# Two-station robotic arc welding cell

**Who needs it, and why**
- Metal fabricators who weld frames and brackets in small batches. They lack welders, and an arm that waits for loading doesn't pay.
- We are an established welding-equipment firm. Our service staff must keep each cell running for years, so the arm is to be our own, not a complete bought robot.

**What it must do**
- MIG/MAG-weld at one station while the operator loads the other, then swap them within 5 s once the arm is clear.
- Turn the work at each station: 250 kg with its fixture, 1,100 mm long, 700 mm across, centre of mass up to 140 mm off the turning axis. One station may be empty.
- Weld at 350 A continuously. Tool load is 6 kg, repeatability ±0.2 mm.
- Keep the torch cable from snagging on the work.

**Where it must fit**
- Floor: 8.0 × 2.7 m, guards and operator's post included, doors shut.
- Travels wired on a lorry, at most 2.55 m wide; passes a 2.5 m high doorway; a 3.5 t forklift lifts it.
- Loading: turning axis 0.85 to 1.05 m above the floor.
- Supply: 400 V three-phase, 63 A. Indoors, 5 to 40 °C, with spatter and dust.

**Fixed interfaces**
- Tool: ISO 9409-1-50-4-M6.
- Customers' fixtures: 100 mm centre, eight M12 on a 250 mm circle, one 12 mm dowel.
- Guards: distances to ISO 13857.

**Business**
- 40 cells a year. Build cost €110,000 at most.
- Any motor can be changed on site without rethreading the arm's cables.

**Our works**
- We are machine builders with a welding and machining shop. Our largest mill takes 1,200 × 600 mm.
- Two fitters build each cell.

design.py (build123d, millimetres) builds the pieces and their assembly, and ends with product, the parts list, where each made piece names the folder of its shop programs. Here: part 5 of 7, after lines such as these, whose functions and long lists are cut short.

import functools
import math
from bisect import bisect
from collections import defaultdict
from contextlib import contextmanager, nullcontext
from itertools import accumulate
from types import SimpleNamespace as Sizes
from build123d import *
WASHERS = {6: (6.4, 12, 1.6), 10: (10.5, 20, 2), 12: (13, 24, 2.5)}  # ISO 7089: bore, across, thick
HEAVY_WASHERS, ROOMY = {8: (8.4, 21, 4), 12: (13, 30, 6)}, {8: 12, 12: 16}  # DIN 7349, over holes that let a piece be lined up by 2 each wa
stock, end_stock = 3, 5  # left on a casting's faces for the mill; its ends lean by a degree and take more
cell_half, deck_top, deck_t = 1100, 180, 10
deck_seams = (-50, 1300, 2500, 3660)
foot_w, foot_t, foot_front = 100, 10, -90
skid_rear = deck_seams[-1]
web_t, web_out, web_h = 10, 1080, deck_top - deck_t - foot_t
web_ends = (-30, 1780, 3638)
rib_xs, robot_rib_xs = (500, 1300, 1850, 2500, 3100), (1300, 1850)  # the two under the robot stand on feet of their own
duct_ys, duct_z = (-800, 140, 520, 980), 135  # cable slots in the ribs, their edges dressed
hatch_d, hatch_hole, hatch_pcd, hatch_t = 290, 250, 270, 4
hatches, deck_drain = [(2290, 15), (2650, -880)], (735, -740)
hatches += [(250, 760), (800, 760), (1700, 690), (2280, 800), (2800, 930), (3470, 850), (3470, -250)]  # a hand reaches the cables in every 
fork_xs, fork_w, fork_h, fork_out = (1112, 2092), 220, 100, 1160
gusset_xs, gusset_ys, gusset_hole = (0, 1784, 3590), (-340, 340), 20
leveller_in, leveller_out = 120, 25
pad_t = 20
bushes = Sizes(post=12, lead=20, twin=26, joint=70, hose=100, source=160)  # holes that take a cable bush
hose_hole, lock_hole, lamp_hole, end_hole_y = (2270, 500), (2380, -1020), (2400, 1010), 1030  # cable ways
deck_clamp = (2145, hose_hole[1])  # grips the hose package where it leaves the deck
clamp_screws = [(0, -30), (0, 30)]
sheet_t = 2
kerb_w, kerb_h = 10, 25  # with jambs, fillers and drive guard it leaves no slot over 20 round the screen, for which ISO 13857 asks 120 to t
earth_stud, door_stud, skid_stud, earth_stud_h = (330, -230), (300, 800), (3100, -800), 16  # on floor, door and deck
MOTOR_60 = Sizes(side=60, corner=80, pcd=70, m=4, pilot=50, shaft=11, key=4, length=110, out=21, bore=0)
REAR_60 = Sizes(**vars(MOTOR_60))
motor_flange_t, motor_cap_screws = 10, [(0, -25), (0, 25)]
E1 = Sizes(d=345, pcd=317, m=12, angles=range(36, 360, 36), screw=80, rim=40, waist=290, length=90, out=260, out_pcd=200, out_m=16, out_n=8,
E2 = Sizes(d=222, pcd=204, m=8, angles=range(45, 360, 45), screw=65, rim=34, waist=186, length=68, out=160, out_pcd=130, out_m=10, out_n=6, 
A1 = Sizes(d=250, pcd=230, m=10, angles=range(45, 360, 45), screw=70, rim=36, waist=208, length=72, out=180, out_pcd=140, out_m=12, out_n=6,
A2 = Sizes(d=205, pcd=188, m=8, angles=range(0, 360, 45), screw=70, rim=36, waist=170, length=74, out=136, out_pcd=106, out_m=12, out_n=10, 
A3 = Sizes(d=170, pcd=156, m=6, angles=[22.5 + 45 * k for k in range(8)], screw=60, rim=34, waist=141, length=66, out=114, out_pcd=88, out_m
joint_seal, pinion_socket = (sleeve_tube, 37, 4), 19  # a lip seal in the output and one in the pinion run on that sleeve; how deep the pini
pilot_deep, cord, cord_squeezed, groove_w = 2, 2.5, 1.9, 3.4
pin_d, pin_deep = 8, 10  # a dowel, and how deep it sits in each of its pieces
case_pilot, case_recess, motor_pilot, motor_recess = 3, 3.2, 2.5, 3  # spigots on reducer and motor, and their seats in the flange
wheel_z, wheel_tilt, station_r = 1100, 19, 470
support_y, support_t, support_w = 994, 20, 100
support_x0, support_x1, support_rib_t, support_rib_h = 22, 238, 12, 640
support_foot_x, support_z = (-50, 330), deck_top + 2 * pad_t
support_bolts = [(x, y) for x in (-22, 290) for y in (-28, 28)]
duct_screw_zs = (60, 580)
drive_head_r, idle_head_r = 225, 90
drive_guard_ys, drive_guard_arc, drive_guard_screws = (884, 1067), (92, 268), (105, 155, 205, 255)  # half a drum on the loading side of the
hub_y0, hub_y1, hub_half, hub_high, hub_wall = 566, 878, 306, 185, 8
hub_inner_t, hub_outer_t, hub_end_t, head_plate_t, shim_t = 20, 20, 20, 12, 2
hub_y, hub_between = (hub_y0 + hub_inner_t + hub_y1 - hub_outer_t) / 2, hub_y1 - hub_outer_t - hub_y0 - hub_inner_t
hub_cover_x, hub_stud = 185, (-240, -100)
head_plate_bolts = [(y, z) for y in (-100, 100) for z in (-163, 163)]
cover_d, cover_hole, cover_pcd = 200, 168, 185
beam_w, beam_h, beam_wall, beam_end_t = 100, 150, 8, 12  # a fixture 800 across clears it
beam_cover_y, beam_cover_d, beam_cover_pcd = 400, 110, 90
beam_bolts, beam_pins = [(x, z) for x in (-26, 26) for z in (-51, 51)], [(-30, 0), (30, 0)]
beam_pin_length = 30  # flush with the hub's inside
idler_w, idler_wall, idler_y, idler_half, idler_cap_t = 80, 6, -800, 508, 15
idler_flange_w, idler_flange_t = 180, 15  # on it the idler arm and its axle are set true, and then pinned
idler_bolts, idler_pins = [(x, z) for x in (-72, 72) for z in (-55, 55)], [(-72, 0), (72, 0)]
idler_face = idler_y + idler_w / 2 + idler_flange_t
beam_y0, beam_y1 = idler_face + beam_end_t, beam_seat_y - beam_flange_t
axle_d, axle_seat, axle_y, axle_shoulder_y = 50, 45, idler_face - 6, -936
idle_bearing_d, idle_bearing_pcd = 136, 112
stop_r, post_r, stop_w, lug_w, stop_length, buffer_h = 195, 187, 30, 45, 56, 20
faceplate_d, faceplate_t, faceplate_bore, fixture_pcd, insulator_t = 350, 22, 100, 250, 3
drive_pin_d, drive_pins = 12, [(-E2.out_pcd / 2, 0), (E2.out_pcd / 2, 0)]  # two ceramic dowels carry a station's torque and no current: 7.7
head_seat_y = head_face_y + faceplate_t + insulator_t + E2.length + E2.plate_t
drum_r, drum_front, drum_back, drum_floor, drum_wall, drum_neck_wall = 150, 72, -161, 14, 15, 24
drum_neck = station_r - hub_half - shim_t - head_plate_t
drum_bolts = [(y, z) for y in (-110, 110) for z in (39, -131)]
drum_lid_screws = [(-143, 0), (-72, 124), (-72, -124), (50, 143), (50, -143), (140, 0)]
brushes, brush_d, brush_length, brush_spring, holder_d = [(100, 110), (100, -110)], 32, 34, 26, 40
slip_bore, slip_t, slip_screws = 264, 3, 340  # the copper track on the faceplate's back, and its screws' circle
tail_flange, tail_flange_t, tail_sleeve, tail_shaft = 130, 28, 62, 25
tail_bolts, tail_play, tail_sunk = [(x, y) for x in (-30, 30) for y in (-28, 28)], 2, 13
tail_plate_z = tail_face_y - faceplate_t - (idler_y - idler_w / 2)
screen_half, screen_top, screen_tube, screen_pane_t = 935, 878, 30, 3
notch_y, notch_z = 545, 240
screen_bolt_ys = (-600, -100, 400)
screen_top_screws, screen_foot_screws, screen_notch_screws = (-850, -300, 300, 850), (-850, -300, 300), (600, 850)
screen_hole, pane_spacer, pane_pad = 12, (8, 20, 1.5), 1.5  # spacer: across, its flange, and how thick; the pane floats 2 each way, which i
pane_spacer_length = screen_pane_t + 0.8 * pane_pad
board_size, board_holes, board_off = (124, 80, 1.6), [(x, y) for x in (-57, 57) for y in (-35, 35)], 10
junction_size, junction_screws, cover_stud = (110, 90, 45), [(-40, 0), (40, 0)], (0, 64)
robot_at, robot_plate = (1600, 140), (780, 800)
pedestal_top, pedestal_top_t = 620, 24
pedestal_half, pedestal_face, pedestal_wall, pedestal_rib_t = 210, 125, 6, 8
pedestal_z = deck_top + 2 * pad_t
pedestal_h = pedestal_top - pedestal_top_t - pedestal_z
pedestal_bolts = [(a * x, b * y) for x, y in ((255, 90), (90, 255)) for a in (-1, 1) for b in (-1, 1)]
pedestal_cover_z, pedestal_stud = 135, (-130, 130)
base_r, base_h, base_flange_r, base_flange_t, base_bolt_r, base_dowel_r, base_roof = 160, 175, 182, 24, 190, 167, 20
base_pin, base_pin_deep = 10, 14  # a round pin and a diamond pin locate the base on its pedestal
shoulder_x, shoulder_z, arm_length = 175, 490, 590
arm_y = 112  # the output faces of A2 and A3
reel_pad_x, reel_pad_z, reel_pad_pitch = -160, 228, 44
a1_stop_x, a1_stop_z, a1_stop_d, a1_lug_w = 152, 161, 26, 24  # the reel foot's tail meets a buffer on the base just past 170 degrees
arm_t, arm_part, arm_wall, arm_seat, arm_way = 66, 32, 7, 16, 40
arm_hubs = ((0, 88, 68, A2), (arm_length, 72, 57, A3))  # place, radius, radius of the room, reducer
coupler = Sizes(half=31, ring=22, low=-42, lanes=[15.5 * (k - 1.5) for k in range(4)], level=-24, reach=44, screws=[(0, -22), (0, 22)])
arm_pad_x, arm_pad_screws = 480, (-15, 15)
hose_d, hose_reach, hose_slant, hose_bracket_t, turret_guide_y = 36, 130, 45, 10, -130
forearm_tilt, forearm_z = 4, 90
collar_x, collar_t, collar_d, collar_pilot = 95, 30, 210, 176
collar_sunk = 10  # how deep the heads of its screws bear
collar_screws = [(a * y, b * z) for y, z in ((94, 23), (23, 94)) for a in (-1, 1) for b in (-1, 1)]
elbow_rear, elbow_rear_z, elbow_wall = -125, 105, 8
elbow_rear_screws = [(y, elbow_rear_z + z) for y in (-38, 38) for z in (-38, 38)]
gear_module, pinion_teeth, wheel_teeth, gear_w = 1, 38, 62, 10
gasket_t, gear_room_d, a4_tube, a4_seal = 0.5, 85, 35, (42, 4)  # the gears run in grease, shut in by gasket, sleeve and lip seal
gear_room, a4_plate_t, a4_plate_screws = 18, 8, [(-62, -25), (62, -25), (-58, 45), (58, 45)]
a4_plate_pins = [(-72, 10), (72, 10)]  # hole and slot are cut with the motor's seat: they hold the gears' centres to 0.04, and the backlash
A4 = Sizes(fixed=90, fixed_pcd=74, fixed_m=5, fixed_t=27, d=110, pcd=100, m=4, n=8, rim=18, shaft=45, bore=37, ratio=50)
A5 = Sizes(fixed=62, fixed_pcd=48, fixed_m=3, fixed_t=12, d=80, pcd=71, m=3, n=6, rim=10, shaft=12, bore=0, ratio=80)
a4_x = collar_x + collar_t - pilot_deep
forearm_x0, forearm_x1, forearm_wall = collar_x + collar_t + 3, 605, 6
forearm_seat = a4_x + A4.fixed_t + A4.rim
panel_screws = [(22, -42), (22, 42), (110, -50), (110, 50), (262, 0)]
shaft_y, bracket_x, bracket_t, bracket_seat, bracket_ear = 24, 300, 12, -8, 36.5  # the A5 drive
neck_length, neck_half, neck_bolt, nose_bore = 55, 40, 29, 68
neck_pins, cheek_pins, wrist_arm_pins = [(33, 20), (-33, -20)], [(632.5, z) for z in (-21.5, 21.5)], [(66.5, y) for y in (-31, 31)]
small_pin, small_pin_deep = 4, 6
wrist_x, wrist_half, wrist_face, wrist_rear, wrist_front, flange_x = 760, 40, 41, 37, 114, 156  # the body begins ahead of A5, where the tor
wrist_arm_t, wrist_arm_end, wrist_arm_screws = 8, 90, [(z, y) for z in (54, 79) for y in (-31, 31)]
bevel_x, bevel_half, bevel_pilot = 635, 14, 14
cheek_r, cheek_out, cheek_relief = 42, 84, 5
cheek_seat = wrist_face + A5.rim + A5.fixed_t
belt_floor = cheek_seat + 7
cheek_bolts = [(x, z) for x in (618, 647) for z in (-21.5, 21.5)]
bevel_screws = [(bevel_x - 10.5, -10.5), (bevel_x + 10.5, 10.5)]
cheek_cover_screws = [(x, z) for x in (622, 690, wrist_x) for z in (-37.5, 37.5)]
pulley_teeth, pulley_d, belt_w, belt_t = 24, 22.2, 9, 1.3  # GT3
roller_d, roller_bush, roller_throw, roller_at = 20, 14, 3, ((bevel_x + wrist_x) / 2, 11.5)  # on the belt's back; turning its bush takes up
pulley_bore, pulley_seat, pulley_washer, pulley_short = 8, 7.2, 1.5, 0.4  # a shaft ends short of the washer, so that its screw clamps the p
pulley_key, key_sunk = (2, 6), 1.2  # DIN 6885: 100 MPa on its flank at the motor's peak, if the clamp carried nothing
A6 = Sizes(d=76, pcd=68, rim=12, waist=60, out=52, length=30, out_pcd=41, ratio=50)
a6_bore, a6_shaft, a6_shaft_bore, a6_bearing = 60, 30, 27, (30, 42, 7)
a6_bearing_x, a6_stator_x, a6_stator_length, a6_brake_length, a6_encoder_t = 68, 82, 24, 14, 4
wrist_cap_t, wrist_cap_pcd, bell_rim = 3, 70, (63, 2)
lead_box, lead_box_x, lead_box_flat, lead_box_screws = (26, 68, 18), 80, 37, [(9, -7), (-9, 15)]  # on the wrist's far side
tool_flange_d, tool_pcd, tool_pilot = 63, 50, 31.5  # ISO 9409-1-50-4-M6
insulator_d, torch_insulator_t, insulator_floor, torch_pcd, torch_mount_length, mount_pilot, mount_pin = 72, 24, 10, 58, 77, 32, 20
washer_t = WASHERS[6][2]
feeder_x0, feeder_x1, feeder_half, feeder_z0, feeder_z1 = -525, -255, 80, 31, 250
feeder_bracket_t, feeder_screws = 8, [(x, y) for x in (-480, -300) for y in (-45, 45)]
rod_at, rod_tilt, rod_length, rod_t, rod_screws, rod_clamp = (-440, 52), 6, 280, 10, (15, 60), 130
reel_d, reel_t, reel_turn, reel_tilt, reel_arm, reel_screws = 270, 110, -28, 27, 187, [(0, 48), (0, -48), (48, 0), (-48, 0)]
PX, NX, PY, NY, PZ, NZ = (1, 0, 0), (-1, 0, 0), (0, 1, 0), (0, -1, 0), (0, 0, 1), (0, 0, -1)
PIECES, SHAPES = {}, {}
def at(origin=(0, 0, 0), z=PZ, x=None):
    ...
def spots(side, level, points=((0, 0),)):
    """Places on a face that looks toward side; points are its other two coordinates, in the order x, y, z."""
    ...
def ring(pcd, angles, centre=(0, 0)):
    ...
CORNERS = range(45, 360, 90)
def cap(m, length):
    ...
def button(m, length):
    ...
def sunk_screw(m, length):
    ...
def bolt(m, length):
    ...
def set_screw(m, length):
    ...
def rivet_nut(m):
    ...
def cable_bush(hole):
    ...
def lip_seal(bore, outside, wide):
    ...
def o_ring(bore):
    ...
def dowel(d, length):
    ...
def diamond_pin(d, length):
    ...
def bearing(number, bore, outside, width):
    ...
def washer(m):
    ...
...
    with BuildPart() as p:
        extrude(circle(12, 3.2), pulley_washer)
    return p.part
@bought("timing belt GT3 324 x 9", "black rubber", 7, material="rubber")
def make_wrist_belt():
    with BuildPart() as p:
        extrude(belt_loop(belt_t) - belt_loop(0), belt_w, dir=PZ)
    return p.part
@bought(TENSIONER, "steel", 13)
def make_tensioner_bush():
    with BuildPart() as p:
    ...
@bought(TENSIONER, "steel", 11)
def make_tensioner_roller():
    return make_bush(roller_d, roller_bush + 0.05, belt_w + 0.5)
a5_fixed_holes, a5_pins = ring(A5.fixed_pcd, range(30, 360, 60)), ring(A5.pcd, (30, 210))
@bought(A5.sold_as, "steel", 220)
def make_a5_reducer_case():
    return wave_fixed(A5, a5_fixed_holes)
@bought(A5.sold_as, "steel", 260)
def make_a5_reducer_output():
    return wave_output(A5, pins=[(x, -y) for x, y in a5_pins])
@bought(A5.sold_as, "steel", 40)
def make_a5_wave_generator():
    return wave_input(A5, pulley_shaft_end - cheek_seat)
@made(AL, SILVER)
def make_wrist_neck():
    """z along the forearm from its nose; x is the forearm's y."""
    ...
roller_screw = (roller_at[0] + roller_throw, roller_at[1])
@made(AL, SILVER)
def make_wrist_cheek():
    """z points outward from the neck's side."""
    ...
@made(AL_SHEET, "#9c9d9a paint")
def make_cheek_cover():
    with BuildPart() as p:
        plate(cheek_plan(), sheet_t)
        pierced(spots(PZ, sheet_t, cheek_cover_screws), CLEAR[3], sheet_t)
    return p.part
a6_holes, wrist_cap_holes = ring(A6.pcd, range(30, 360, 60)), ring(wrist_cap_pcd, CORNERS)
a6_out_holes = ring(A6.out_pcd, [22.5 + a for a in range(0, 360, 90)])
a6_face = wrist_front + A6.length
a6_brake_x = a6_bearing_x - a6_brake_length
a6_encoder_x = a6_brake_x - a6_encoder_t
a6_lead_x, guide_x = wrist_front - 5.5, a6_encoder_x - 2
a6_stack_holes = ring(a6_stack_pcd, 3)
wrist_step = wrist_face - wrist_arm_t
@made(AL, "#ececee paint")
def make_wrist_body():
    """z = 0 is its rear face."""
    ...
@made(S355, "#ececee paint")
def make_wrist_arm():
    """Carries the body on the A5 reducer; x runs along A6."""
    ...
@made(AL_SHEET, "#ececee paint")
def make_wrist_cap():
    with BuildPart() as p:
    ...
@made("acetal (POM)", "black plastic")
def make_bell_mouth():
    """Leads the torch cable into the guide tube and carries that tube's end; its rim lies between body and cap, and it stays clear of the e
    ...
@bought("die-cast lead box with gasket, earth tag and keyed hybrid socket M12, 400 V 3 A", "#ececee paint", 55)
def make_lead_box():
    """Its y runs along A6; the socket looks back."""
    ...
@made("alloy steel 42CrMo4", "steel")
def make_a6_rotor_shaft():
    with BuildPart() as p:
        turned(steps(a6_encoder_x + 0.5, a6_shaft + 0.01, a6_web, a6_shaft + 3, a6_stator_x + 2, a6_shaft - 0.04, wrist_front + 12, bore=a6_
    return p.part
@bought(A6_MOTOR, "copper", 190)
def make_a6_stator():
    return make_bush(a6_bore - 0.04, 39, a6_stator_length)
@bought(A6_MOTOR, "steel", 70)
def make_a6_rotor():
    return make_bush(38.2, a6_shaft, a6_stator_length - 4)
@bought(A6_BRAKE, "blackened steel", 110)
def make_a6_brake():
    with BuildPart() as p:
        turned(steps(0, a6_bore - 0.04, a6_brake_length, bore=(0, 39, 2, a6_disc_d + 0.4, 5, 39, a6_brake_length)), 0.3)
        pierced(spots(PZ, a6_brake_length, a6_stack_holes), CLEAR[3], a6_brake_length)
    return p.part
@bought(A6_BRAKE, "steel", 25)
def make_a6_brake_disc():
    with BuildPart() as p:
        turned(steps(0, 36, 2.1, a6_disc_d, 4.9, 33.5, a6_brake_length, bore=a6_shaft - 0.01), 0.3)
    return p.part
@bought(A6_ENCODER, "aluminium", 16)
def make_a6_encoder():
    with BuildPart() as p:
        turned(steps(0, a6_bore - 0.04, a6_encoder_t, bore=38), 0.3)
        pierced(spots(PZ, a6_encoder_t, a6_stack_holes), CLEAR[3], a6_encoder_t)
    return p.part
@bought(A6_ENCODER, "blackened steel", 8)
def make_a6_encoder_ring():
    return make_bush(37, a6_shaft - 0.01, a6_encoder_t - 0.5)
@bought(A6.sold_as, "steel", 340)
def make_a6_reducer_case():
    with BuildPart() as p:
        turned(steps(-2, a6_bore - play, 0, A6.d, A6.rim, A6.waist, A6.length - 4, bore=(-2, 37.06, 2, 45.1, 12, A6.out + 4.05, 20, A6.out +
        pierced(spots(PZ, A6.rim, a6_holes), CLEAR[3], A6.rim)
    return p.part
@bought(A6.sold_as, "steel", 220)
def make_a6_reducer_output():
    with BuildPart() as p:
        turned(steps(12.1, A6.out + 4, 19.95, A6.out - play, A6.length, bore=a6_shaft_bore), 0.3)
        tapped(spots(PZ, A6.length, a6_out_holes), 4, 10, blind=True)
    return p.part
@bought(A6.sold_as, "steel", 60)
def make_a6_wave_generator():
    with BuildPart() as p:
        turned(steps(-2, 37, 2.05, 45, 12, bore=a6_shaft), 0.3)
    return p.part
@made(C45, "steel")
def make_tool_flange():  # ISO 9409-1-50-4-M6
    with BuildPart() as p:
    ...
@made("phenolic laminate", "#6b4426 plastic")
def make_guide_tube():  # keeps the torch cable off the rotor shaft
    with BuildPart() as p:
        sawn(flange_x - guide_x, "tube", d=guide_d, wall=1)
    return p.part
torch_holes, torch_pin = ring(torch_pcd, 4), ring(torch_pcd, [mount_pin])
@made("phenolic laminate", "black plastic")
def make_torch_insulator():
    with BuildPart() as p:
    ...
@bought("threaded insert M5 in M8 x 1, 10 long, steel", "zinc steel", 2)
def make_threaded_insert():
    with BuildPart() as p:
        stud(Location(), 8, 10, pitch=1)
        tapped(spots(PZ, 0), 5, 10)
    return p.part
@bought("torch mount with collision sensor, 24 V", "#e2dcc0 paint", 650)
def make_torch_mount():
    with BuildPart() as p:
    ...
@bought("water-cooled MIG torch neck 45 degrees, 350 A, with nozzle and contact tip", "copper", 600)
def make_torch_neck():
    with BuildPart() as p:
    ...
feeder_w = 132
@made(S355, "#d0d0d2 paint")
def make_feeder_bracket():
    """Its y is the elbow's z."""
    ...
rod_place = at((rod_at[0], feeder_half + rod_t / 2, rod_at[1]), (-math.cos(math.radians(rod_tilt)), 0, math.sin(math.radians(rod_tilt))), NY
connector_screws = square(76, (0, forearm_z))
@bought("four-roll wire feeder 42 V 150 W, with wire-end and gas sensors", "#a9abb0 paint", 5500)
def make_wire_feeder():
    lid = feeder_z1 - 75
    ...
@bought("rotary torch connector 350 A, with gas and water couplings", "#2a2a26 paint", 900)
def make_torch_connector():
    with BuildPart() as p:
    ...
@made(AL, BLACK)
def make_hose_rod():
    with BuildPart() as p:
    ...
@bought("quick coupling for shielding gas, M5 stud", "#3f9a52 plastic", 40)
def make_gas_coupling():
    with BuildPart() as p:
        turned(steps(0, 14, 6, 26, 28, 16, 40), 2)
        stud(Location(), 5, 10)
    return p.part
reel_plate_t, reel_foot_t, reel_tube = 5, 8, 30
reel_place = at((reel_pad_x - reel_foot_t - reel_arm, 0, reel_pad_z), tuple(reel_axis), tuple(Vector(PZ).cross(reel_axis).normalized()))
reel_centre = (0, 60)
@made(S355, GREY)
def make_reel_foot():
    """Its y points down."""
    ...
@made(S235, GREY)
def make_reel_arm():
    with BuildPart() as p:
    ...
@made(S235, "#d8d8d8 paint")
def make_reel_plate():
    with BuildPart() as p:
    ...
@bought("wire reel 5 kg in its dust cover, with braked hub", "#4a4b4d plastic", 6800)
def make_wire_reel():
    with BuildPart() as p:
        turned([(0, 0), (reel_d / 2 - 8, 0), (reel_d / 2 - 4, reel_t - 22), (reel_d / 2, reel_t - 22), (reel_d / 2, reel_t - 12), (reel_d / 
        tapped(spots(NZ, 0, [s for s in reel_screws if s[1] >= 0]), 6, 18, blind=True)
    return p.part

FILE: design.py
# ================================================================ where each copy stands, in the order of assembly
class Layout:
    """Places and directions are given in the frame that is in use, and copies go to the body that is in use. Screws on what moves or shakes are set with threadlocker."""

    def __init__(self):
        self.places, self.bodies, self.joins, self.order = defaultdict(list), defaultdict(list, cell=[]), [], []
        self.steps, self.frame, self.body = self.order, Location(), "cell"

    def use(self, frame, body=None):
        self.frame, self.body = frame, body or self.body

    def way(self, direction, place=Location()):
        return [round(v, 6) for v in (self.frame * place * Pos(direction)).position - (self.frame * place).position]

    def stand(self, name, place, body=None):
        self.places[name].append(self.frame * place)
        copy = f"{name}-{len(self.places[name])}"
        self.bodies[body or self.body].append(copy)
        return copy

    def step(self, copies, come, travel):
        self.steps.append({"put": [*copies], "from": come, "travel": travel} if self.steps else {"put": [*copies]})

    def put(self, name, places=Location(), come=PZ, travel=60, body=None, **joins):
        """One step; each further word is a join, and names what the copies are joined to."""
        copies = [self.stand(name, place, body) for place in (places if isinstance(places, list) else [places])]
        self.step(copies, self.way(come), travel)
        self.joins += [[copy, other, kind] for kind, others in joins.items() for other in others for copy in copies]
        return copies

    def unit(self, parts, come=PZ, travel=60):
        """The parts of one bought unit, each with its place and body."""
        copies = [self.stand(*part) for part in parts]
        self.step(copies, self.way(come), travel)
        return copies

    def screws(self, name, places, body=None, more=2, aside=None):
        """Each comes in along its own axis, from its length and more away; aside gives the move before that, from a screw's place."""
        travel, ways = (int(name.rpartition("x")[2]) if name[-1].isdigit() and "x" in name else 40) + more, defaultdict(list)
        for place in places:
            ways[tuple(self.way(PZ, place)), aside and tuple(self.way(aside(place.position)))].append(self.stand(name, place, body))
        for (way, move), copies in ways.items():
            if move:
                self.steps.append({"put": copies, "path": [[travel * v for v in way], list(move)]})
            else:
                self.step(copies, list(way), travel)

    def washed(self, screw, under, thick, places, body=None):
        """Screws with a washer under each head."""
        self.put(under, places, tuple(Plane(places[0]).z_dir), 20, body)
        self.screws(screw, [place * Pos(0, 0, thick) for place in places], body)

    def inserts(self, name, places, kind, host):
        """Rivet nuts or bushes, each pushed in along its own axis and joined to the wall that it sits in."""
        first = len(self.places[name])
        self.screws(name, places, more=-20)
        self.joins += [[f"{name}-{k + 1}", host, kind] for k in range(first, len(self.places[name]))]

    def bush(self, hole, places, host):
        self.inserts(cable_bush(hole), places, "press", host)

    def rivet_nuts(self, m, places, host):
        self.inserts(rivet_nut(m), places, "crimp", host)

    def join(self, kind, one, *others):
        self.joins += [[one, other, kind] for other in others]

    @contextmanager
    def group(self, name, come=PZ, travel=200, last=None):
        """Built aside, then put in as one; last is a short move, outward from its place, that hooks it in."""
        outer, way, last, self.steps = self.steps, self.way(come), last and self.way(last), []
        yield
        inner, self.steps = self.steps, outer
        first = not outer
        outer.append({"group": name, "steps": inner})
        outer.append({"put": ["@" + name]} if first else {"put": ["@" + name], "path": [last, [travel * v for v in way]]} if last else {"put": ["@" + name], "from": way, "travel": travel})

    def copies(self, name):
        return [place * SHAPES[name]() for place in self.places[name]]


FLIP = Rot(180, 0, 0)


def lay_skid(cell):
    web_z, sides = foot_t, (1, -1)
    feet = [cell.put("Skid side foot", at((x, s * cell_half, foot_t / 2), (s, 0, 0), (0, s, 0)))[0] for s, x in zip(sides, (foot_front, skid_rear))]
    ends = [cell.put("Skid end foot", at((x, foot_w / 2 - cell_half, foot_t / 2), PY, NX), weld=feet)[0] for x in (foot_front + foot_w / 2, skid_rear - foot_w / 2)]
    forks = cell.put("Fork pocket", [at((x, -fork_out, foot_t + fork_h / 2), PY, NX) for x in fork_xs], weld=feet)
    webs = {}
    for s, foot in zip(sides, feet):
        y = web_out if s > 0 else web_t - web_out
        front = cell.put("Skid front web", at((web_ends[0], y, web_z), NY), travel=120, weld=[foot, forks[0]])
        webs[s] = front + cell.put("Skid rear web", at((web_ends[1], y, web_z), NY), travel=120, weld=[foot, forks[1], *front])
    across = lambda x: [webs[s][x > web_ends[1]] for s in sides]
    walls = [cell.put("Skid end", at((x, 0, web_z), PX), travel=180, weld=[end, *across(x)])[0] for x, end in zip((web_ends[0], web_ends[2] - web_t), ends)]
    soles = {x: cell.put("Skid end foot", at((x, foot_w / 2 - cell_half, foot_t / 2), PY, NX), NZ, 20, weld=feet) for x in robot_rib_xs}
    ribs = {x: cell.put("Skid rib", at((x - web_t / 2, 0, web_z), PX), travel=180, weld=across(x) + soles.get(x, []))[0] for x in rib_xs}
    ribs.update({web_ends[0]: walls[0], web_ends[2]: walls[1]})
    for s, foot in zip(sides, feet):
        for x in gusset_xs:
            cell.put("Skid gusset", at((x + (0 if s > 0 else web_t), s * web_out, web_z), (s, 0, 0), (0, s, 0)), (0, s, 0), weld=[foot, webs[s][x > web_ends[1]]])
    cell.put("Skid gusset", [at((web_ends[0], y - web_t / 2, web_z), PY, NX) for y in gusset_ys], NX, weld=[ends[0], walls[0]])
    decks = []
    for name, x0, x1 in zip(("Front deck", "Middle deck", "Rear deck"), deck_seams, deck_seams[1:]):
        under = [rib for x, rib in ribs.items() if x0 <= x <= x1]  # welded from below, with the skid turned over
        decks += cell.put(name, Pos(x0, 0, deck_top - deck_t), weld=[*dict.fromkeys(across(x0) + across(x1)), *under, *decks[-1:]])
    cell.put("Support pad", [Pos(0, s * support_y, deck_top) for s in sides], weld=decks[:1])
    cell.put("Kerb", at((0, support_w / 2 + 2 - support_y, deck_top + kerb_h / 2), PY), weld=decks[:1])
    cell.put("Robot plate", Pos(*robot_at, deck_top), weld=decks[:2])
    cell.put("Earth stud", Pos(*skid_stud, deck_top), weld=decks[2:])
    for s, foot in zip(sides, feet):
        levellers = [Pos(x, s * (cell_half + leveller_out)) for x in (foot_front + leveller_in, skid_rear - leveller_in)]
        cell.put(LEVELLER_NUT, [place * Pos(0, 0, foot_t) for place in levellers], weld=[foot])
        cell.screws("Leveller", [place * Pos(0, 0, 40) for place in levellers])
    cell.bush(bushes.twin, spots(NX, web_ends[0], [(s * end_hole_y, duct_z) for s in sides]), walls[0])
    for hole, points, deck in ((bushes.lead, [lock_hole, lamp_hole], decks[1]), (bushes.hose, [hose_hole], decks[1]), (bushes.source, [source_duct], decks[2])):
        cell.bush(hole, spots(PZ, deck_top, points), deck)
    cell.put("Deck hatch", spots(PZ, deck_top, hatches), travel=20)  # they come off again for the wiring
    cell.screws(button(6, 12), spots(PZ, deck_top + hatch_t, hatch_screws))
    lay_hose_clamp(cell, Pos(*deck_clamp, deck_top))
    return feet


def lay_module(cell, r, seat, label, body, out_body, turn=0, riding=False):
    """Motor, flange and reducer, built aside and screwed to the seat; turn clocks the output to the next link, and a riding module sits on the link that it moves."""
    motor, offset, rotor = r.motor, Pos(r.offset, 0), f"{label} rotor"
    cell.use(seat, body)
    with cell.group(f"{label} module", PZ, motor.length + 30):
        cell.put(f"{r.name} motor flange")
        cell.put(o_ring(seal_bore(r)), offset * Pos(0, 0, motor_pilot + cord_squeezed - cord / 2), NZ, 10)
        drive = cell.unit([(motor.name, offset, body), (f"{motor.name} shaft", offset, rotor)], NZ)
        cell.screws(cap(motor.m, 20), spots(NZ, -motor_flange_t, ring(motor.pcd, CORNERS, (r.offset, 0))))
        cell.put(o_ring(seal_bore(r)), offset * Pos(0, 0, r.plate_t - case_pilot - cord_squeezed + cord / 2), travel=10)
        top = Pos(0, 0, r.plate_t)
        with cell.group(f"{label} reducer", PZ, 60):
            gears = cell.unit([(f"{r.name} reducer case", top, body), (f"{r.name} reducer output", top * Rot(0, 0, turn), out_body), (f"{r.name} reducer pinion", top * offset, rotor)])
            cell.screws("Grease plug", [top * Rot(0, 0, 0 if r.port else turn) * s for s in grease_ports(r)], body if r.port else out_body)
            if motor.bore:  # each lip faces the grease
                cell.put(lip_seal(*joint_seal), top * Pos(0, 0, pinion_socket), NZ, 30, rotor, press=gears[2:])
                cell.put(lip_seal(*joint_seal), top * Pos(0, 0, r.length) * FLIP, PZ, 10, out_body, press=gears[1:2])
        cell.join("glue", gears[2], drive[1])  # keyed, with retaining compound; it goes on before the reducer, and comes out with the motor
        if motor.bore:  # the sleeve sits in the motor's end cap, and comes out with it
            cell.put(f"{r.name} sleeve", Pos(0, 0, -motor.length - 2), travel=motor.length + module_length(r) + 10, glue=drive[:1])
    cell.screws(cap(r.m, r.screw), spots(PZ, r.plate_t + r.rim, ring(r.pcd, r.angles)))
    AXES[label] = Sizes(place=seat * Pos(0, 0, module_length(r)), drive=drive, gears=[gears[2], gears[0 if riding else 1]], ratio=r.ratio, rotor=seat * offset, on=body, moves=out_body)


def lay_cover(cell, place, carries=""):
    cell.use(place)
    if "junction" in carries:
        with cell.group(carries, PZ, 80):
            cover = cell.put("Junction cover")
            cell.put("Earth stud", spots(NZ, 0, [cover_stud]), NZ, weld=cover)
            cell.put("Junction", come=NZ)
            cell.screws(button(5, 12), spots(PZ, sheet_t, junction_screws))
    elif carries:
        with cell.group(carries, PZ, 80):
            cover = cell.put("Board cover")
            cell.put(STANDOFF, spots(NZ, sheet_t, board_holes), PZ, 20, press=cover)
            cell.put("Brake board", at((0, 0, -board_off), NZ), NZ, 20)
            cell.screws(button(3, 8), spots(NZ, -board_off - board_size[2], board_holes))
    else:
        cell.put("Access cover", travel=20)
    cell.screws(button(5, 8), spots(PZ, sheet_t, ring(cover_pcd, CORNERS)))


AXES = {}
UPRIGHT_WHEEL = Pos(0, 0, wheel_z)
WHEEL = UPRIGHT_WHEEL * Rot(0, -wheel_tilt, 0)
HEADS = {"E2": WHEEL * at((-station_r, head_seat_y, 0), NY, PX), "E3": WHEEL * at((station_r, head_seat_y, 0), NY, NX)}
HUB_JUNCTION, HUB_BOARD = (WHEEL * at((x, hub_y, -hub_high), NZ) for x in (-hub_cover_x, hub_cover_x))
TAILS = {"E2": WHEEL * at((-station_r, idler_y - idler_w / 2, 0), PY), "E3": WHEEL * at((station_r, idler_y - idler_w / 2, 0), PY)}


def lay_wheel_frame(cell):
    cell.use(WHEEL, "wheel")
    outer = cell.put("Hub outer plate", at((0, hub_y1 - hub_outer_t, 0), PY))
    cell.put("Earth stud", spots(NY, hub_y1 - hub_outer_t, [hub_stud]), NY, weld=outer)
    walls = [cell.put("Hub wall", at((0, hub_y, s * (hub_high - hub_wall)), (0, 0, s)), NY, weld=outer)[0] for s in (1, -1)]
    ends = [cell.put("Hub end", at((s * (hub_half - hub_end_t), hub_y, 0), (s, 0, 0)), (s, 0, 0), weld=outer + walls)[0] for s in (1, -1)]
    inner = cell.put("Hub inner plate", at((0, hub_y0, 0), PY), NY, weld=walls + ends)
    cell.put("Stop lug", at((stop_r, hub_y1, 0), PY), PY, weld=outer)
    cell.use(UPRIGHT_WHEEL)
    with cell.group("beam", NY, 30):
        beam = cell.put("Beam", at((0, beam_y0, 0), PY))
        cell.put("Beam flange", at((0, beam_y1, 0), PY), PY, weld=beam)
        cell.put("Beam end", at((0, beam_y0, 0), NY), NY, weld=beam)
    cell.screws(cap(16, 40), spots(PY, hub_y0 + hub_inner_t, beam_bolts), more=hub_between)
    pins = dowel(pin_d, beam_pin_length)  # their holes are reamed together through the outer plate's mouth, once the beam is bolted
    cell.screws(pins, spots(PY, hub_y0 + hub_inner_t - beam_pin_length, beam_pins), more=hub_between)
    cell.join("press", inner[0], f"{pins}-1", f"{pins}-2")
    with cell.group("idler arm", NY, 30):
        cell.use(WHEEL)
        arm = cell.put("Idler arm", at((-idler_half, idler_y, 0), PX, NZ))
        for s in (1, -1):
            cell.put("Idler cap", at((s * idler_half, idler_y, 0), (s, 0, 0)), (s, 0, 0), weld=arm)
        cell.put("Axle", at((0, axle_y, 0), NY), NY, 120, weld=arm)
        cell.use(UPRIGHT_WHEEL)
        flange = cell.put("Idler flange", at((0, idler_face - idler_flange_t, 0), PY), PY, weld=arm)
    cell.washed(cap(12, 30), heavy_washer(12), HEAVY_WASHERS[12][2], spots(PY, beam_y0, idler_bolts))
    pins = dowel(pin_d, 24)  # their holes are reamed together once the axle runs true
    cell.screws(pins, spots(PY, beam_y0 - 24, idler_pins), aside=lambda p: (10 * p.X, 0, 0))
    cell.join("press", flange[0], f"{pins}-1", f"{pins}-2")


def lay_faceplate(cell, place, screw, body, earthed=False):
    cell.put("Faceplate insulator", place * Pos(0, 0, -insulator_t), travel=20, body=body)
    with cell.group(f"{body} faceplate", PZ, 30) if earthed else nullcontext():
        cell.put("Faceplate", place, travel=30, body=body)
        if earthed:
            cell.put("Slip ring", place * Pos(0, 0, -slip_t), NZ, 20, body)
            cell.screws(sunk_screw(4, 10), [place * s for s in spots(NZ, -slip_t, slip_holes)], body)
    cell.put("Insulating sleeve", [place * s for s in spots(PZ, 0, output_holes(E2))], travel=30, body=body)
    heads = [place * s for s in spots(PZ, sleeve_floor + sleeve_flange, output_holes(E2))]
    cell.washed(screw, washer(10), WASHERS[10][2], heads, body)


def lay_headstock(cell, label):
    station = f"{label} station"
    cell.use(HEADS[label], "wheel")
    with cell.group(f"{label} headstock", NX, 80):
        housing = cell.put("Headstock housing")
        cell.put("Headstock plate", at((drum_neck, 0, 0), PX), PX)
        cell.screws(cap(10, 30), spots(PX, drum_neck + head_plate_t, drum_bolts))
        lay_module(cell, E2, HEADS[label], label, "wheel", station)
        cell.inserts("Port cap", port_ways(E2, drum_r + 1), "press", housing[0])
        cell.put("Brush holder", spots(PZ, 0, brushes), travel=90, glue=housing)
        cell.put("Brush spring", spots(PZ, brush_floor, brushes), travel=70)
        cell.put("Brush", spots(PZ, brush_z, brushes), travel=50)
        cell.put("Spatter shield", Pos(0, 0, drum_front), travel=30)
        cell.screws(button(4, 10), spots(PZ, drum_front + sheet_t, drum_lid_screws))
        cell.put("Drive pin", spots(PZ, module_length(E2) - pin_deep, drive_pins), travel=20, body=station, press=AXES[label].gears[1:])
        lay_faceplate(cell, Pos(0, 0, faceplate_z), cap(10, 35), station, earthed=True)
        cell.put("Headstock lid", Pos(0, 0, drum_back - sheet_t), NZ, 20)
        cell.screws(button(4, 10), spots(NZ, drum_back - sheet_t, drum_lid_screws))
    for y in sorted({z for _, z in head_plate_bolts}):
        cell.put("Headstock shim", at((drum_neck + head_plate_t, y, head_seat_y - hub_y), PX, PZ), (0, math.copysign(1, y), 0), 50)
    cell.screws(cap(12, 30), spots(NX, drum_neck, [(z, head_seat_y - hub_y + y) for y, z in head_plate_bolts]))


def lay_tailstock(cell, label):
    tail = f"{label} tail"
    outer, inner = special_bearing("C2205", "toroidal roller bearing C 2205, 25 x 52 x 18, self-aligning and floating", 170, *tail_bearing)
    cell.use(TAILS[label], "wheel")
    housing = cell.put("Tail housing", come=NZ, travel=100)  # slid into line with the headstock before its screws are tightened
    cell.washed(cap(8, 25), heavy_washer(8), HEAVY_WASHERS[8][2], spots(NZ, tail_sunk - tail_flange_t, tail_bolts))
    rings = cell.unit([(outer, Pos(0, 0, tail_bearing_z), "wheel"), (inner, Pos(0, 0, tail_bearing_z), tail)], PZ, 30)
    cell.put(lip_seal(*tail_seal), Pos(0, 0, tail_nose) * FLIP, travel=20, press=housing)
    cell.put("Tail bush", come=NZ, travel=60, press=housing)
    with cell.group(f"{label} tail spindle", PZ, 100):
        shaft = cell.put("Tail shaft", body=tail)
        cell.put("Tail hub", body=tail, press=shaft)
        cell.put("End washer", Pos(0, 0, tail_hub_face), travel=20, body=tail)
        cell.screws(cap(10, 16), spots(PZ, tail_hub_face + end_washer_t), tail)
        lay_faceplate(cell, Pos(0, 0, tail_plate_z), cap(10, 30), tail)
    cell.join("press", housing[0], rings[0])
    cell.join("press", shaft[0], rings[1])
    cell.put("Tail spacer", come=NZ, travel=110, body=tail)
    cell.put("Keeper", Pos(0, 0, keeper_z - end_washer_t), NZ, 40, tail)
    cell.screws(cap(10, 16), spots(NZ, keeper_z - end_washer_t), tail, more=30)
    cell.put("Tail cap", Pos(0, 0, -tail_flange_t), NZ, 20, press=housing)


def lay_screen(cell, name, frame):
    half = screen_tube / 2
    along, upright = lambda y, z: at((0, y, z), PY), lambda y, z: Pos(0, y, z)
    cell.use(frame, "wheel")
    with cell.group(name, PZ, 60):
        foot = cell.put("Screen foot rail", along(-screen_half, screen_foot + half))
        stiles = cell.put("Screen stile", [upright(y, screen_foot + screen_tube) for y in (half - screen_half, 0)], weld=foot)
        short = cell.put("Screen notch stile", upright(notch_y - half, screen_foot + screen_tube), weld=foot)
        notch = cell.put("Screen notch rail", along(notch_y - screen_tube, notch_z + half), weld=short)
        stiles += cell.put("Screen drive stile", upright(screen_half - half, notch_z + screen_tube), weld=notch)
        top = cell.put("Screen top rail", along(-screen_half, screen_top - half), weld=stiles)
        for rail, ys, z in ((top, screen_top_screws, screen_top - half), (notch, screen_notch_screws, notch_z + half)):
            cell.rivet_nuts(5, spots(NX, -half, [(y, z) for y in ys]), rail[0])
    cell.screws(cap(8, 40), spots(PZ, screen_foot + screen_tube, [(0, y) for y in screen_bolt_ys]))
    cell.put("Screen pane", at((-half - screen_pane_t, 0, 0), PX), NX, 20)
    cell.put("Pane pad", spots(NX, -half - screen_pane_t, screen_screws), NX, 20)
    cell.washed(button(5, 16), "Pane spacer", pane_spacer_length + pane_spacer[2], spots(NX, -half, screen_screws))  # with a nylon patch: threadlocker would crack the pane


def lay_support(cell, side):
    """The drive support for side 1, the idle one for -1."""
    cell.use(Pos(0, side * support_y, support_z), "cell")
    with cell.group("drive support" if side > 0 else "idle support", (0, side, 0), 120):
        foot = cell.put("Support foot", Pos(0, 0, -pad_t))
        under = cell.put("Support rib", at((support_x1, 0, 0), PX), weld=foot) if side > 0 else foot
        web = cell.put("Drive support" if side > 0 else "Idle support", at((0, support_t / 2, 0), NY), NX, weld=under)
        cell.put("Support rib", at((support_x0 - support_rib_t, 0, 0), PX), NX, weld=foot + web)
        if side > 0:
            cell.use(WHEEL)
            face = support_y - support_t / 2
            seat = -lug_w / 2 - 1 - buffer_h  # the lug stands 1 off the buffer at each end of the swing
            for u in (post_r, -post_r):
                cell.put("Stop post", at((u, face, seat - stop_w / 2), NY), NY, weld=web)
            cell.screws("Buffer", [Pos(u, face - stop_length + 20, seat) for u in (post_r, -post_r)])
            cell.bush(bushes.joint, spots(PY, face + support_t), web[0])
            cell.screws("Position switch", spots(PY, face + support_t, [(stop_r, 0), (-stop_r, 0)]))
        else:
            cell.use(UPRIGHT_WHEEL * at((0, support_t / 2 - support_y, 0), PY))
            cell.unit([("Idle bearing housing", Location(), "cell"), ("Idle bearing ring", Location(), "wheel")])
            cell.screws(cap(10, 30), spots(PZ, 14, ring(idle_bearing_pcd, CORNERS)))
    if side < 0:
        cell.screws(set_screw(8, 8), [place * Pos(0, 0, 0.5) for place in idle_set_screws], "wheel")


def lay_positioner(cell):
    cell.use(Location(), "cell")
    with cell.group("positioner", PZ, 100):
        lay_wheel_frame(cell)
        lay_module(cell, E1, WHEEL * at((0, hub_y1 - pilot_deep, 0), PY, PX), "E1", "wheel", "cell", wheel_tilt, riding=True)
        for label in HEADS:
            lay_headstock(cell, label)
            lay_tailstock(cell, label)
        cell.use(WHEEL, "wheel")
        for x in (-hub_cover_x, hub_cover_x):
            lay_cover(cell, WHEEL * Pos(x, hub_y, hub_high))
        lay_cover(cell, HUB_JUNCTION, "hub junction")
        lay_cover(cell, HUB_BOARD, "hub board")
        cell.use(UPRIGHT_WHEEL)
        for side in (PX, NX):
            place = at((side[0] * beam_w / 2, beam_cover_y, 0), side)
            cell.put("Beam cover", place, side, 20)
            cell.screws(button(5, 8), [place * s for s in spots(PZ, sheet_t, ring(beam_cover_pcd, CORNERS))])
        lay_screen(cell, "upper screen", UPRIGHT_WHEEL)
        lay_screen(cell, "lower screen", UPRIGHT_WHEEL * Rot(0, 180, 0))
        lay_support(cell, 1)
        cell.use(UPRIGHT_WHEEL)
        cell.screws(cap(E1.out_m, 40), spots(PY, support_y + support_t / 2, output_holes(E1)))
        lay_support(cell, -1)
    cell.use(Location(), "cell")
    cell.screws(cap(12, 35), spots(PZ, support_z, [(x, s * support_y + y) for s in (1, -1) for x, y in support_bolts]))
    place = at(((support_x0 + support_x1) / 2, support_y + support_w / 2 - 2 + sheet_t, support_z), NY)
    cell.put("Duct cover", place, PY, 20)
    cell.screws(button(5, 10), [place * s for s in spots(NZ, 0, [(x, y) for x in (-duct_half, duct_half) for y in duct_screw_zs])])
    cell.use(at((0, drive_guard_ys[0], wheel_z), PY))
    with cell.group("drive guard", NX, drive_head_r):
        shell = cell.put("Drive guard")
        cell.put("Drive guard end", Pos(0, 0, drive_guard_length), weld=shell)
    cell.screws(button(5, 10), drive_guard_holes)


ROBOT = Pos(*robot_at, pedestal_top) * Rot(0, 0, 180)
PEDESTAL_COVERS = [Pos(*robot_at, pedestal_z) * Rot(0, 0, 90 * k) * at((pedestal_half, 0, pedestal_cover_z), PX) for k in range(4)]
PEDESTAL_BOARD, PEDESTAL_JUNCTION = PEDESTAL_COVERS[:2]
ARM = ROBOT * at((shoulder_x, arm_y, shoulder_z), PY, PZ)
COUPLERS = Pos(0, 0, arm_t), Pos(arm_length, 0, arm_t) * Rot(0, 0, 180)
ELBOW = ROBOT * Pos(shoulder_x, 0, shoulder_z + arm_length) * Rot(0, -forearm_tilt, 0)
FOREARM = ELBOW * Pos(0, 0, forearm_z)
AHEAD = FOREARM * at(z=PX)  # z along the forearm, x to the door, y up
WRIST = AHEAD * Pos(0, 0, wrist_x)
ROD_CLAMP, GAS_COUPLING = at((rod_t / 2, 0, rod_clamp + 30), PX, PY), at((-rod_t / 2, 0, rod_length - 25), NX)
CHEEK = FOREARM * at((0, neck_half, 0), PY)
LEAD_BOX = at((-lead_box_flat, 0, lead_box_x), NX, NY)
TURRET_GUIDE = at((reel_pad_x - reel_foot_t, turret_guide_y, reel_pad_z), NX, PZ)


def lay_pedestal(cell):
    cell.use(Pos(*robot_at, pedestal_z), "cell")
    with cell.group("pedestal", PZ, 60):
        foot = cell.put("Pedestal foot", Pos(0, 0, -pad_t))
        cell.put("Earth stud", Pos(*pedestal_stud), weld=foot)
        ribs = [cell.put("Pedestal rib", Rot(0, 0, a) * at((pedestal_corner, pedestal_rib_t / 2, 0), NY), weld=foot)[0] for a in CORNERS]
        walls = [cell.put("Pedestal wall", Rot(0, 0, 90 * k), PZ, pedestal_h + 10, weld=[*foot, ribs[k], ribs[k - 1]])[0] for k in range(4)]
        cell.put("Pedestal top", Pos(0, 0, pedestal_h) * Rot(0, 0, 180), weld=walls)
        for place, carries in zip(PEDESTAL_COVERS, ("pedestal board", "pedestal junction", "", "")):
            lay_cover(cell, place, carries)
    cell.use(Pos(*robot_at, pedestal_z))
    cell.screws(bolt(16, 40), spots(PZ, 0, pedestal_bolts))
    cell.use(ROBOT)
    lay_pin_pair(cell, spots(PZ, 0, base_dowels), ["Pedestal top-1"], base_pin, base_pin_deep)


def lay_motor_cover(cell, name, place, motor):
    frame = cell.frame
    cell.use(place * motor.socket)
    cell.put(motor_plug(motor.plug), travel=20)
    cell.use(place * Pos(0, 0, -motor.length))
    cell.put(name, come=NZ, travel=130)
    cell.screws(button(4, 20), spots(NZ, -cover_boss, motor_cap_screws), more=45)
    cell.use(frame)


def lay_base(cell):
    cell.use(ROBOT, "turret")
    turret = cell.put("Turret")
    lay_module(cell, A1, ROBOT * a1_place, "A1", "turret", "cell", riding=True)
    cell.use(ROBOT)
    cell.inserts("Port cap", a1_port_ways, "press", turret[0])
    cell.use(ROBOT, "cell")
    with cell.group("base", NZ, 60):  # each output's pin is pressed into the bare link, so no press force passes a reducer's bearings
        base = cell.put("Base")
        lay_diamond(cell, *spots(PZ, base_h - pilot_deep, [(0, 0), (-A1.pin, 0)]), base, pin_d, pin_deep)
    cell.screws(cap(A1.out_m, 35), spots(NZ, base_h - pilot_deep - base_roof + 2, output_holes(A1)))
    cell.screws("Stop pin", spots(PX, a1_stop_x, [(0, a1_stop_z)]))
    cell.use(ROBOT, "turret")
    lay_motor_cover(cell, "Base motor cover", ROBOT * a1_place * Pos(A1.offset, 0), A1.motor)
    lay_module(cell, A2, ROBOT * a2_place, "A2", "turret", "lower arm")
    lay_motor_cover(cell, "Shoulder motor cover", ROBOT * a2_place, A2.motor)
    cell.use(ARM, "lower arm")
    with cell.group("lower arm", PZ, 60):
        arm = cell.put("Lower arm")
        for x, pin in ((0, A2.pin), (arm_length, -A3.pin)):
            lay_diamond(cell, *spots(NZ, 0, [(x, 0), (x + pin, 0)]), arm, pin_d, pin_deep)
    cell.washed(cap(A2.out_m, 35), washer(A2.out_m), WASHERS[A2.out_m][2], spots(PZ, arm_seat, output_holes(A2)))
    cell.use(ELBOW, "elbow")
    with cell.group("elbow", NY, 80):
        cell.put("Elbow")
        lay_module(cell, A3, ELBOW * a3_place, "A3", "elbow", "lower arm", forearm_tilt, riding=True)
        lay_motor_cover(cell, "Elbow motor cover", ELBOW * a3_place, A3.motor)
    cell.use(ARM, "lower arm")
    cell.washed(cap(A3.out_m, 35), washer(A3.out_m), WASHERS[A3.out_m][2], spots(PZ, arm_seat, [(arm_length + x, y) for x, y in output_holes(A3)]))
    for name, (x, _, room, _), place in zip(("Shoulder cap", "Elbow cap"), arm_hubs, COUPLERS):
        with cell.group(name.lower(), PZ, 60):
            cell.put(name, Pos(x, 0, arm_t))
            cell.put("Lead coupler", place, NZ, 20)
            cell.screws(button(4, 10), [place * s for s in spots(PZ, 3, coupler.screws)])
        cell.screws(button(4, 10), spots(PZ, arm_t + 3, arm_cap_screws(x, room)))
    cell.use(ARM * Pos(arm_pad_x, 0, arm_t))
    cell.put("Hose bracket", travel=20)
    cell.screws(button(6, 20), spots(PZ, hose_bracket_t, [(x, 0) for x in arm_pad_screws]))
    lay_hose_clamp(cell, arm_clamp, sliding=True)


def lay_hose_clamp(cell, place, sliding=False):
    for name, part in [("Hose guide", place)] if sliding else [("Hose clamp", place), ("Hose clamp", place * Pos(0, 0, clamp_h) * FLIP)]:
        cell.put(name, part, tuple(Plane(place).z_dir), 20)
    cell.screws(button(6, 60), [place * s for s in spots(PZ, clamp_h, clamp_screws)])


def lay_forearm(cell):
    cell.use(AHEAD, "forearm")
    with cell.group("forearm module", PZ, 150):
        cell.use(FOREARM)
        cell.put("Forearm")
        cell.use(AHEAD)
        seat = Pos(0, 0, a4_x)
        with cell.group("A4 reducer", NZ, 90):
            gears = cell.unit([("A4 reducer case", seat, "elbow"), ("A4 reducer output", seat, "forearm"), ("A4 wave generator", seat * Rot(0, 0, 90), "A4 input")])
            cell.put("Sleeve seal", Pos(0, 0, forearm_seat - a4_seal[1]), travel=10, press=gears[1:2])
        cell.screws(cap(A4.m, 25), spots(NZ, a4_x + A4.fixed_t + 0.05, ring(A4.pcd, A4.n)))
        cell.use(AHEAD, "elbow")
        case = cell.put("Gear case", come=NZ)
        cell.screws(cap(A4.fixed_m, 22), spots(NZ, collar_x - stock + gear_room, a4_fixed_holes))
        wheel = cell.put("A4 wheel", Pos(0, 0, gear_x) * Rot(0, 0, 90), NZ, 30, "A4 input", glue=gears[2:])
        lay_pins(cell, spots(NZ, a4_plate_x + a4_plate_t + gasket_t, a4_plate_pins), case)
        cell.put("Gear gasket", Pos(0, 0, a4_plate_x + a4_plate_t), NZ, 20)
        with cell.group("A4 motor", NZ, 100):
            carrier = cell.put("A4 motor plate", Pos(0, 0, a4_plate_x))
            cell.put("A4 sleeve", Pos(0, 0, a4_plate_x), travel=20, glue=carrier)
            face = Pos(*a4_motor_at, a4_plate_x)
            clocked = Rot(0, 0, 270 + 180 / pinion_teeth)
            drive = cell.unit([("A4 motor", face, "elbow"), ("A4 motor shaft", face * clocked, "A4 rotor")], NZ)
            cell.screws(cap(4, 16), spots(NZ, a4_plate_x - motor_flange_t, ring(MOTOR_60.pcd, CORNERS, a4_motor_at)))
            pinion = cell.put("A4 pinion", Pos(*a4_motor_at, gear_x) * clocked, PZ, 20, "A4 rotor", glue=drive[1:])
        cell.screws(cap(5, 16), spots(NZ, a4_plate_x, a4_plate_screws))
        cell.screws("Grease plug", [GREASE_PLUG])
    cell.screws(cap(6, 30), spots(PZ, collar_x + collar_t - collar_sunk, collar_screws), more=500)
    cell.put(motor_plug(REAR_60.plug), face * REAR_60.socket, NZ, 110)  # by hand through the elbow's back, before the feeder's bracket closes it
    AXES["A4"] = Sizes(drive=drive, gears=[gears[2], gears[1]], spur=pinion + wheel)


def lay_pins(cell, places, host, d=small_pin, deep=small_pin_deep):
    """Dowels that stand half out of a face."""
    cell.put(dowel(d, 2 * deep), [place * Pos(0, 0, -deep) for place in places], tuple(Plane(places[0]).z_dir), 20, press=host)

def lay_diamond(cell, centre, place, host, d=small_pin, deep=small_pin_deep):
    """A diamond pin clocks a piece about its pilot or first dowel, and leaves their distance free."""
    way = tuple(Plane(place).z_dir)
    cell.put(diamond_pin(d, 2 * deep), at(place.position, way, centre.position - place.position) * Pos(0, 0, -deep), way, 20, press=host)


def lay_pin_pair(cell, places, host, d=small_pin, deep=small_pin_deep):
    lay_pins(cell, places[:1], host, d, deep)
    lay_diamond(cell, *places, host, d, deep)


def lay_wrist(cell):
    line = Pos(shaft_y, 0)
    cell.use(AHEAD, "forearm")
    with cell.group("A5 motor", PX, 120):
        cell.put("A5 motor bracket", Pos(0, 0, bracket_x))
        face = line * Pos(0, 0, bracket_x)
        drive = cell.unit([("Motor 60", face * Rot(0, 0, -90), "forearm"), ("Motor 60 shaft", face, "A5 rotor")], NZ)
        cell.screws(cap(4, 20), spots(NZ, bracket_x - motor_flange_t, ring(MOTOR_60.pcd, CORNERS, (shaft_y, 0))))
        rear = cell.put("Motor coupling", line * Pos(0, 0, drive_shaft_x0), PZ, 30, "A5 rotor", clamp=drive[1:])
    cell.screws(cap(4, 40), spots(PX, bracket_ear_y, [(y, x) for x, y in bracket_bolts]))
    with cell.group("wrist housing", PZ, 320):
        cell.use(CHEEK)
        cheek = cell.put("Wrist cheek")
        box = Pos(bevel_x, 0, -bevel_top)
        bevels = cell.unit([("Bevel box", box, "forearm"), ("Bevel input", box * at(z=NX), "A5 rotor"), ("Bevel output", box, "A5 pulley")], NZ)
        cell.screws(cap(3, 35), spots(PZ, belt_floor - neck_half - 4, bevel_screws))
        outboard = Pos(bevel_x, 0, belt_floor - neck_half - pulley_bearing[2])
        rings = cell.unit(list(zip(special_bearing("698", "ball bearing 698, 8 x 19 x 6, sealed", 7, *pulley_bearing), [outboard] * 2, ("forearm", "A5 pulley"))), PZ, 30)
        cell.join("press", cheek[0], rings[0])
        cell.use(AHEAD)
        shaft = cell.put("Wrist drive shaft", line * Pos(0, 0, drive_shaft_x0), NZ, 30, "A5 rotor", clamp=rear)
        cell.put("Cross pin", spots(PY, bevel_socket[0] / 2, [(shaft_y, cross_pin_x)]), PY, 20, "A5 rotor", press=shaft + bevels[1:2])
        with cell.group("shaft guard", NZ, 300):  # its bearing is pressed in on the bench, and slides over the shaft onto retaining compound
            guard = cell.put("Shaft guard", line * Pos(0, 0, guard_x0))
            rings = cell.unit(list(zip(bearing(688, *guard_bearing), [line * Pos(0, 0, guard_x0)] * 2, ("forearm", "A5 rotor"))), NZ, 30)
            cell.join("press", guard[0], rings[0])
        cell.join("glue", shaft[0], rings[1])
        cell.screws(button(3, 5), spots(PY, guard_d / 2, [(shaft_y, guard_screw_x)]))
        cell.use(CHEEK)
        lay_pin_pair(cell, spots(NZ, 0, cheek_pins), cheek)
        cell.use(AHEAD)
        neck = cell.put("Wrist neck", Pos(0, 0, forearm_x1), NX, 60)
        lay_pin_pair(cell, spots(NZ, forearm_x1, neck_pins), neck)
        cell.use(CHEEK)
        cell.screws(cap(5, 30), spots(PZ, belt_floor - neck_half - 6, cheek_bolts))
    cell.use(AHEAD)
    cell.screws(cap(5, 60), spots(PZ, forearm_x1 + neck_length - 6, neck_bolts), more=12)
    cell.use(WRIST, "wrist")
    with cell.group("wrist", NX, 40):
        body = lay_wrist_body(cell)
        lay_pins(cell, spots(PX, wrist_step, [(y, z) for z, y in wrist_arm_pins]), body)
        place = at((wrist_step, 0, 0), PX, PZ)
        cell.put("Wrist arm", place, PX, 20)
        cell.screws(button(5, 20), spots(PX, wrist_face, [(y, z) for z, y in wrist_arm_screws]))
        seat = at((cheek_seat, 0, 0), NX, PZ)
        with cell.group("A5 reducer", PX, 30):  # its dowels are pressed in with the output's rim on a ring anvil
            gears = cell.unit([("A5 reducer case", seat, "forearm"), ("A5 reducer output", seat, "wrist"), ("A5 wave generator", seat, "A5 input")])
            lay_pins(cell, [place * s for s in spots(NZ, wrist_arm_t, a5_pins)], gears[1:2])
        cell.screws(cap(A5.m, 16), [seat * s for s in spots(NZ, A5.fixed_t + 0.05, ring(A5.pcd, A5.n))])
    cell.use(CHEEK, "forearm")
    floor = belt_floor - neck_half
    cell.screws(cap(3, 10), spots(PZ, floor - 3.5, [(wrist_x + x, y) for x, y in a5_fixed_holes]))
    for x, body in ((bevel_x, "A5 pulley"), (wrist_x, "A5 input")):
        cell.put("Pulley key", Pos(x + pulley_bore / 2 - key_sunk, 0, pulley_shaft_end - neck_half), travel=20, body=body)
        cell.put("Wrist pulley", Pos(x, 0, floor), travel=20, body=body)
        cell.washed(button(3, 8), "Pulley washer", pulley_washer, spots(PZ, floor + pulley_seat, [(x, 0)]), body)
    cell.steps.append({"put": [cell.stand("Wrist belt", Pos(roller_at[0], 0, floor + 2.5))], "in_place": "wound"})  # an endless belt, which goes on slack together with its pulleys
    cell.unit([("Tensioner bush", Pos(*roller_at, floor), "forearm"), ("Tensioner roller", Pos(*roller_at, floor + 2), "A5 roller")], PY, 3)
    cell.screws(button(4, 20), spots(PZ, floor + belt_w + 2.5, [roller_screw]))
    cell.put("Cheek cover", Pos(0, 0, cheek_out - neck_half), travel=20)
    cell.screws(button(3, 8), spots(PZ, cheek_out - neck_half + sheet_t, cheek_cover_screws))
    for side in (1, -1):
        cell.use(FOREARM * panel_place(side))
        cell.put("Forearm cover", travel=20)
        cell.screws(button(4, 8), spots(PZ, 3, panel_screws))
    AXES["A5"] = Sizes(drive=drive, gears=[gears[2], gears[1]], bevels=bevels)


def lay_wrist_body(cell):
    z = lambda x: Pos(0, 0, x)
    body = cell.put("Wrist body", z(wrist_rear))
    outer, inner = special_bearing("6806", "ball bearing 6806, 30 x 42 x 7, sealed", 26, *a6_bearing)
    rings = cell.unit([(outer, z(a6_bearing_x), "wrist"), (inner, z(a6_bearing_x), "A6 rotor")], NZ, 40)
    shaft = cell.put("A6 rotor shaft", travel=110, body="A6 rotor", press=rings[1:])
    drive = cell.unit([("A6 stator", z(a6_stator_x), "wrist"), ("A6 rotor", z(a6_stator_x + 2), "A6 rotor")], PZ, 70)
    brake = cell.unit([("A6 brake", z(a6_brake_x), "wrist"), ("A6 brake disc", z(a6_brake_x), "A6 rotor")], NZ, 40)
    coder = cell.unit([("A6 encoder", z(a6_encoder_x), "wrist"), ("A6 encoder ring", z(a6_encoder_x + 0.5), "A6 rotor")], NZ, 20)
    gears = cell.unit([("A6 reducer case", z(wrist_front), "wrist"), ("A6 reducer output", z(wrist_front), "flange"), ("A6 wave generator", z(wrist_front), "A6 rotor")], PZ, 30)
    cell.join("press", body[0], rings[0])
    cell.join("glue", body[0], drive[0])
    cell.join("glue", shaft[0], drive[1], gears[2])
    cell.join("press", shaft[0], brake[1], coder[1])
    cell.screws(cap(3, 20), spots(PZ, wrist_front + A6.rim, a6_holes))
    cell.screws(cap(3, 25), spots(NZ, a6_encoder_x, a6_stack_holes))
    cell.put("Lead box", LEAD_BOX, NX, 20)
    cell.screws(button(3, 22), [LEAD_BOX * s for s in spots(PZ, lead_box[2], lead_box_screws)])
    cell.put("Bell mouth", come=NZ, travel=20)
    cell.put("Wrist cap", z(wrist_rear - wrist_cap_t), NZ, 20)
    cell.screws(button(3, 10), spots(NZ, wrist_rear - wrist_cap_t, wrist_cap_holes))
    flange = cell.put("Tool flange", z(a6_face), travel=20, body="flange")
    cell.screws(cap(4, 14), spots(PZ, flange_x - 5, a6_out_holes), "flange")
    cell.put("Guide tube", z(guide_x), travel=160, body="flange", glue=flange)
    AXES["A6"] = Sizes(drive=drive, gears=[gears[2], gears[1]])
    return body


def lay_welding_gear(cell):
    cell.use(WRIST * Pos(0, 0, flange_x), "flange")
    lay_pins(cell, spots(PZ, 0, ring(tool_pcd, [0])), ["Tool flange-1"], 6, 7)
    insulator = cell.put("Torch insulator", travel=20)
    cell.screws("Threaded insert", spots(PZ, torch_insulator_t, torch_holes))
    lay_pins(cell, spots(PZ, torch_insulator_t, torch_pin), insulator)
    cell.put(WASHER, spots(PZ, insulator_floor, ring(tool_pcd, CORNERS)), travel=20)
    cell.screws(cap(6, 20), spots(PZ, insulator_floor + washer_t, ring(tool_pcd, CORNERS)), more=12)
    cell.put("Torch mount", Pos(0, 0, torch_insulator_t), travel=20)
    cell.screws(cap(5, 16), spots(PZ, torch_insulator_t + 6, torch_holes))
    cell.screws("Torch neck", [Pos(0, 0, torch_insulator_t + torch_mount_length)])  # keyed, and drawn in by a union nut
    cell.use(ELBOW, "elbow")
    bracket = cell.put("Feeder bracket", at((0, feeder_w / 2, 0), NY), NX, 30)
    cell.bush(bushes.joint, spots(NX, elbow_rear - feeder_bracket_t, [(0, elbow_rear_z)]), bracket[0])
    cell.screws(cap(6, 20), spots(NX, elbow_rear - feeder_bracket_t, elbow_rear_screws))
    with cell.group("feeder", PZ, 40):
        cell.put("Wire feeder")
        cell.put("Torch connector", at((feeder_x1, 0, forearm_z), PX), PX, 20)
        cell.screws(cap(5, 20), spots(PX, feeder_x1 + 8, connector_screws))
        cell.use(ELBOW * rod_place)
        cell.put("Hose rod", come=NX, travel=20)
        cell.screws(button(5, 20), spots(NX, -rod_t / 2, [(0, z) for z in rod_screws]))
        lay_hose_clamp(cell, ROD_CLAMP)
        cell.screws("Gas coupling", [GAS_COUPLING])
    cell.use(ELBOW)
    cell.screws(cap(6, 20), spots(NZ, feeder_z0 - feeder_bracket_t, feeder_screws))
    cell.use(ROBOT, "turret")
    with cell.group("reel holder", NX, 40):
        foot = cell.put("Reel foot", at((reel_pad_x, 0, reel_pad_z), NX))
        arm = cell.put("Reel arm", at((reel_pad_x - reel_foot_t, 0, reel_pad_z), NX, NY), NX, weld=foot)
        cell.put("Reel plate", reel_place, NX, weld=arm)
    cell.screws(cap(8, 25), spots(NX, reel_pad_x - reel_foot_t, reel_pad_screws))
    lay_hose_clamp(cell, TURRET_GUIDE, sliding=True)
    cell.use(ROBOT * reel_place * Pos(*reel_centre))
    cell.put("Wire reel", Pos(0, 0, reel_plate_t), travel=20)
    cell.screws(button(6, 20), spots(NZ, 0, [s for s in reel_screws if s[1] >= 0]))


def lay_robot(cell):
    cell.use(ROBOT)
    with cell.group("robot", PZ, 40):
        for lay in (lay_base, lay_forearm, lay_wrist, lay_welding_gear):
            lay(cell)
    cell.use(ROBOT, "cell")
    cell.screws(bolt(16, 45), spots(PZ, base_flange_t, base_bolts), more=6, aside=lambda p: (p.X, p.Y, 0))
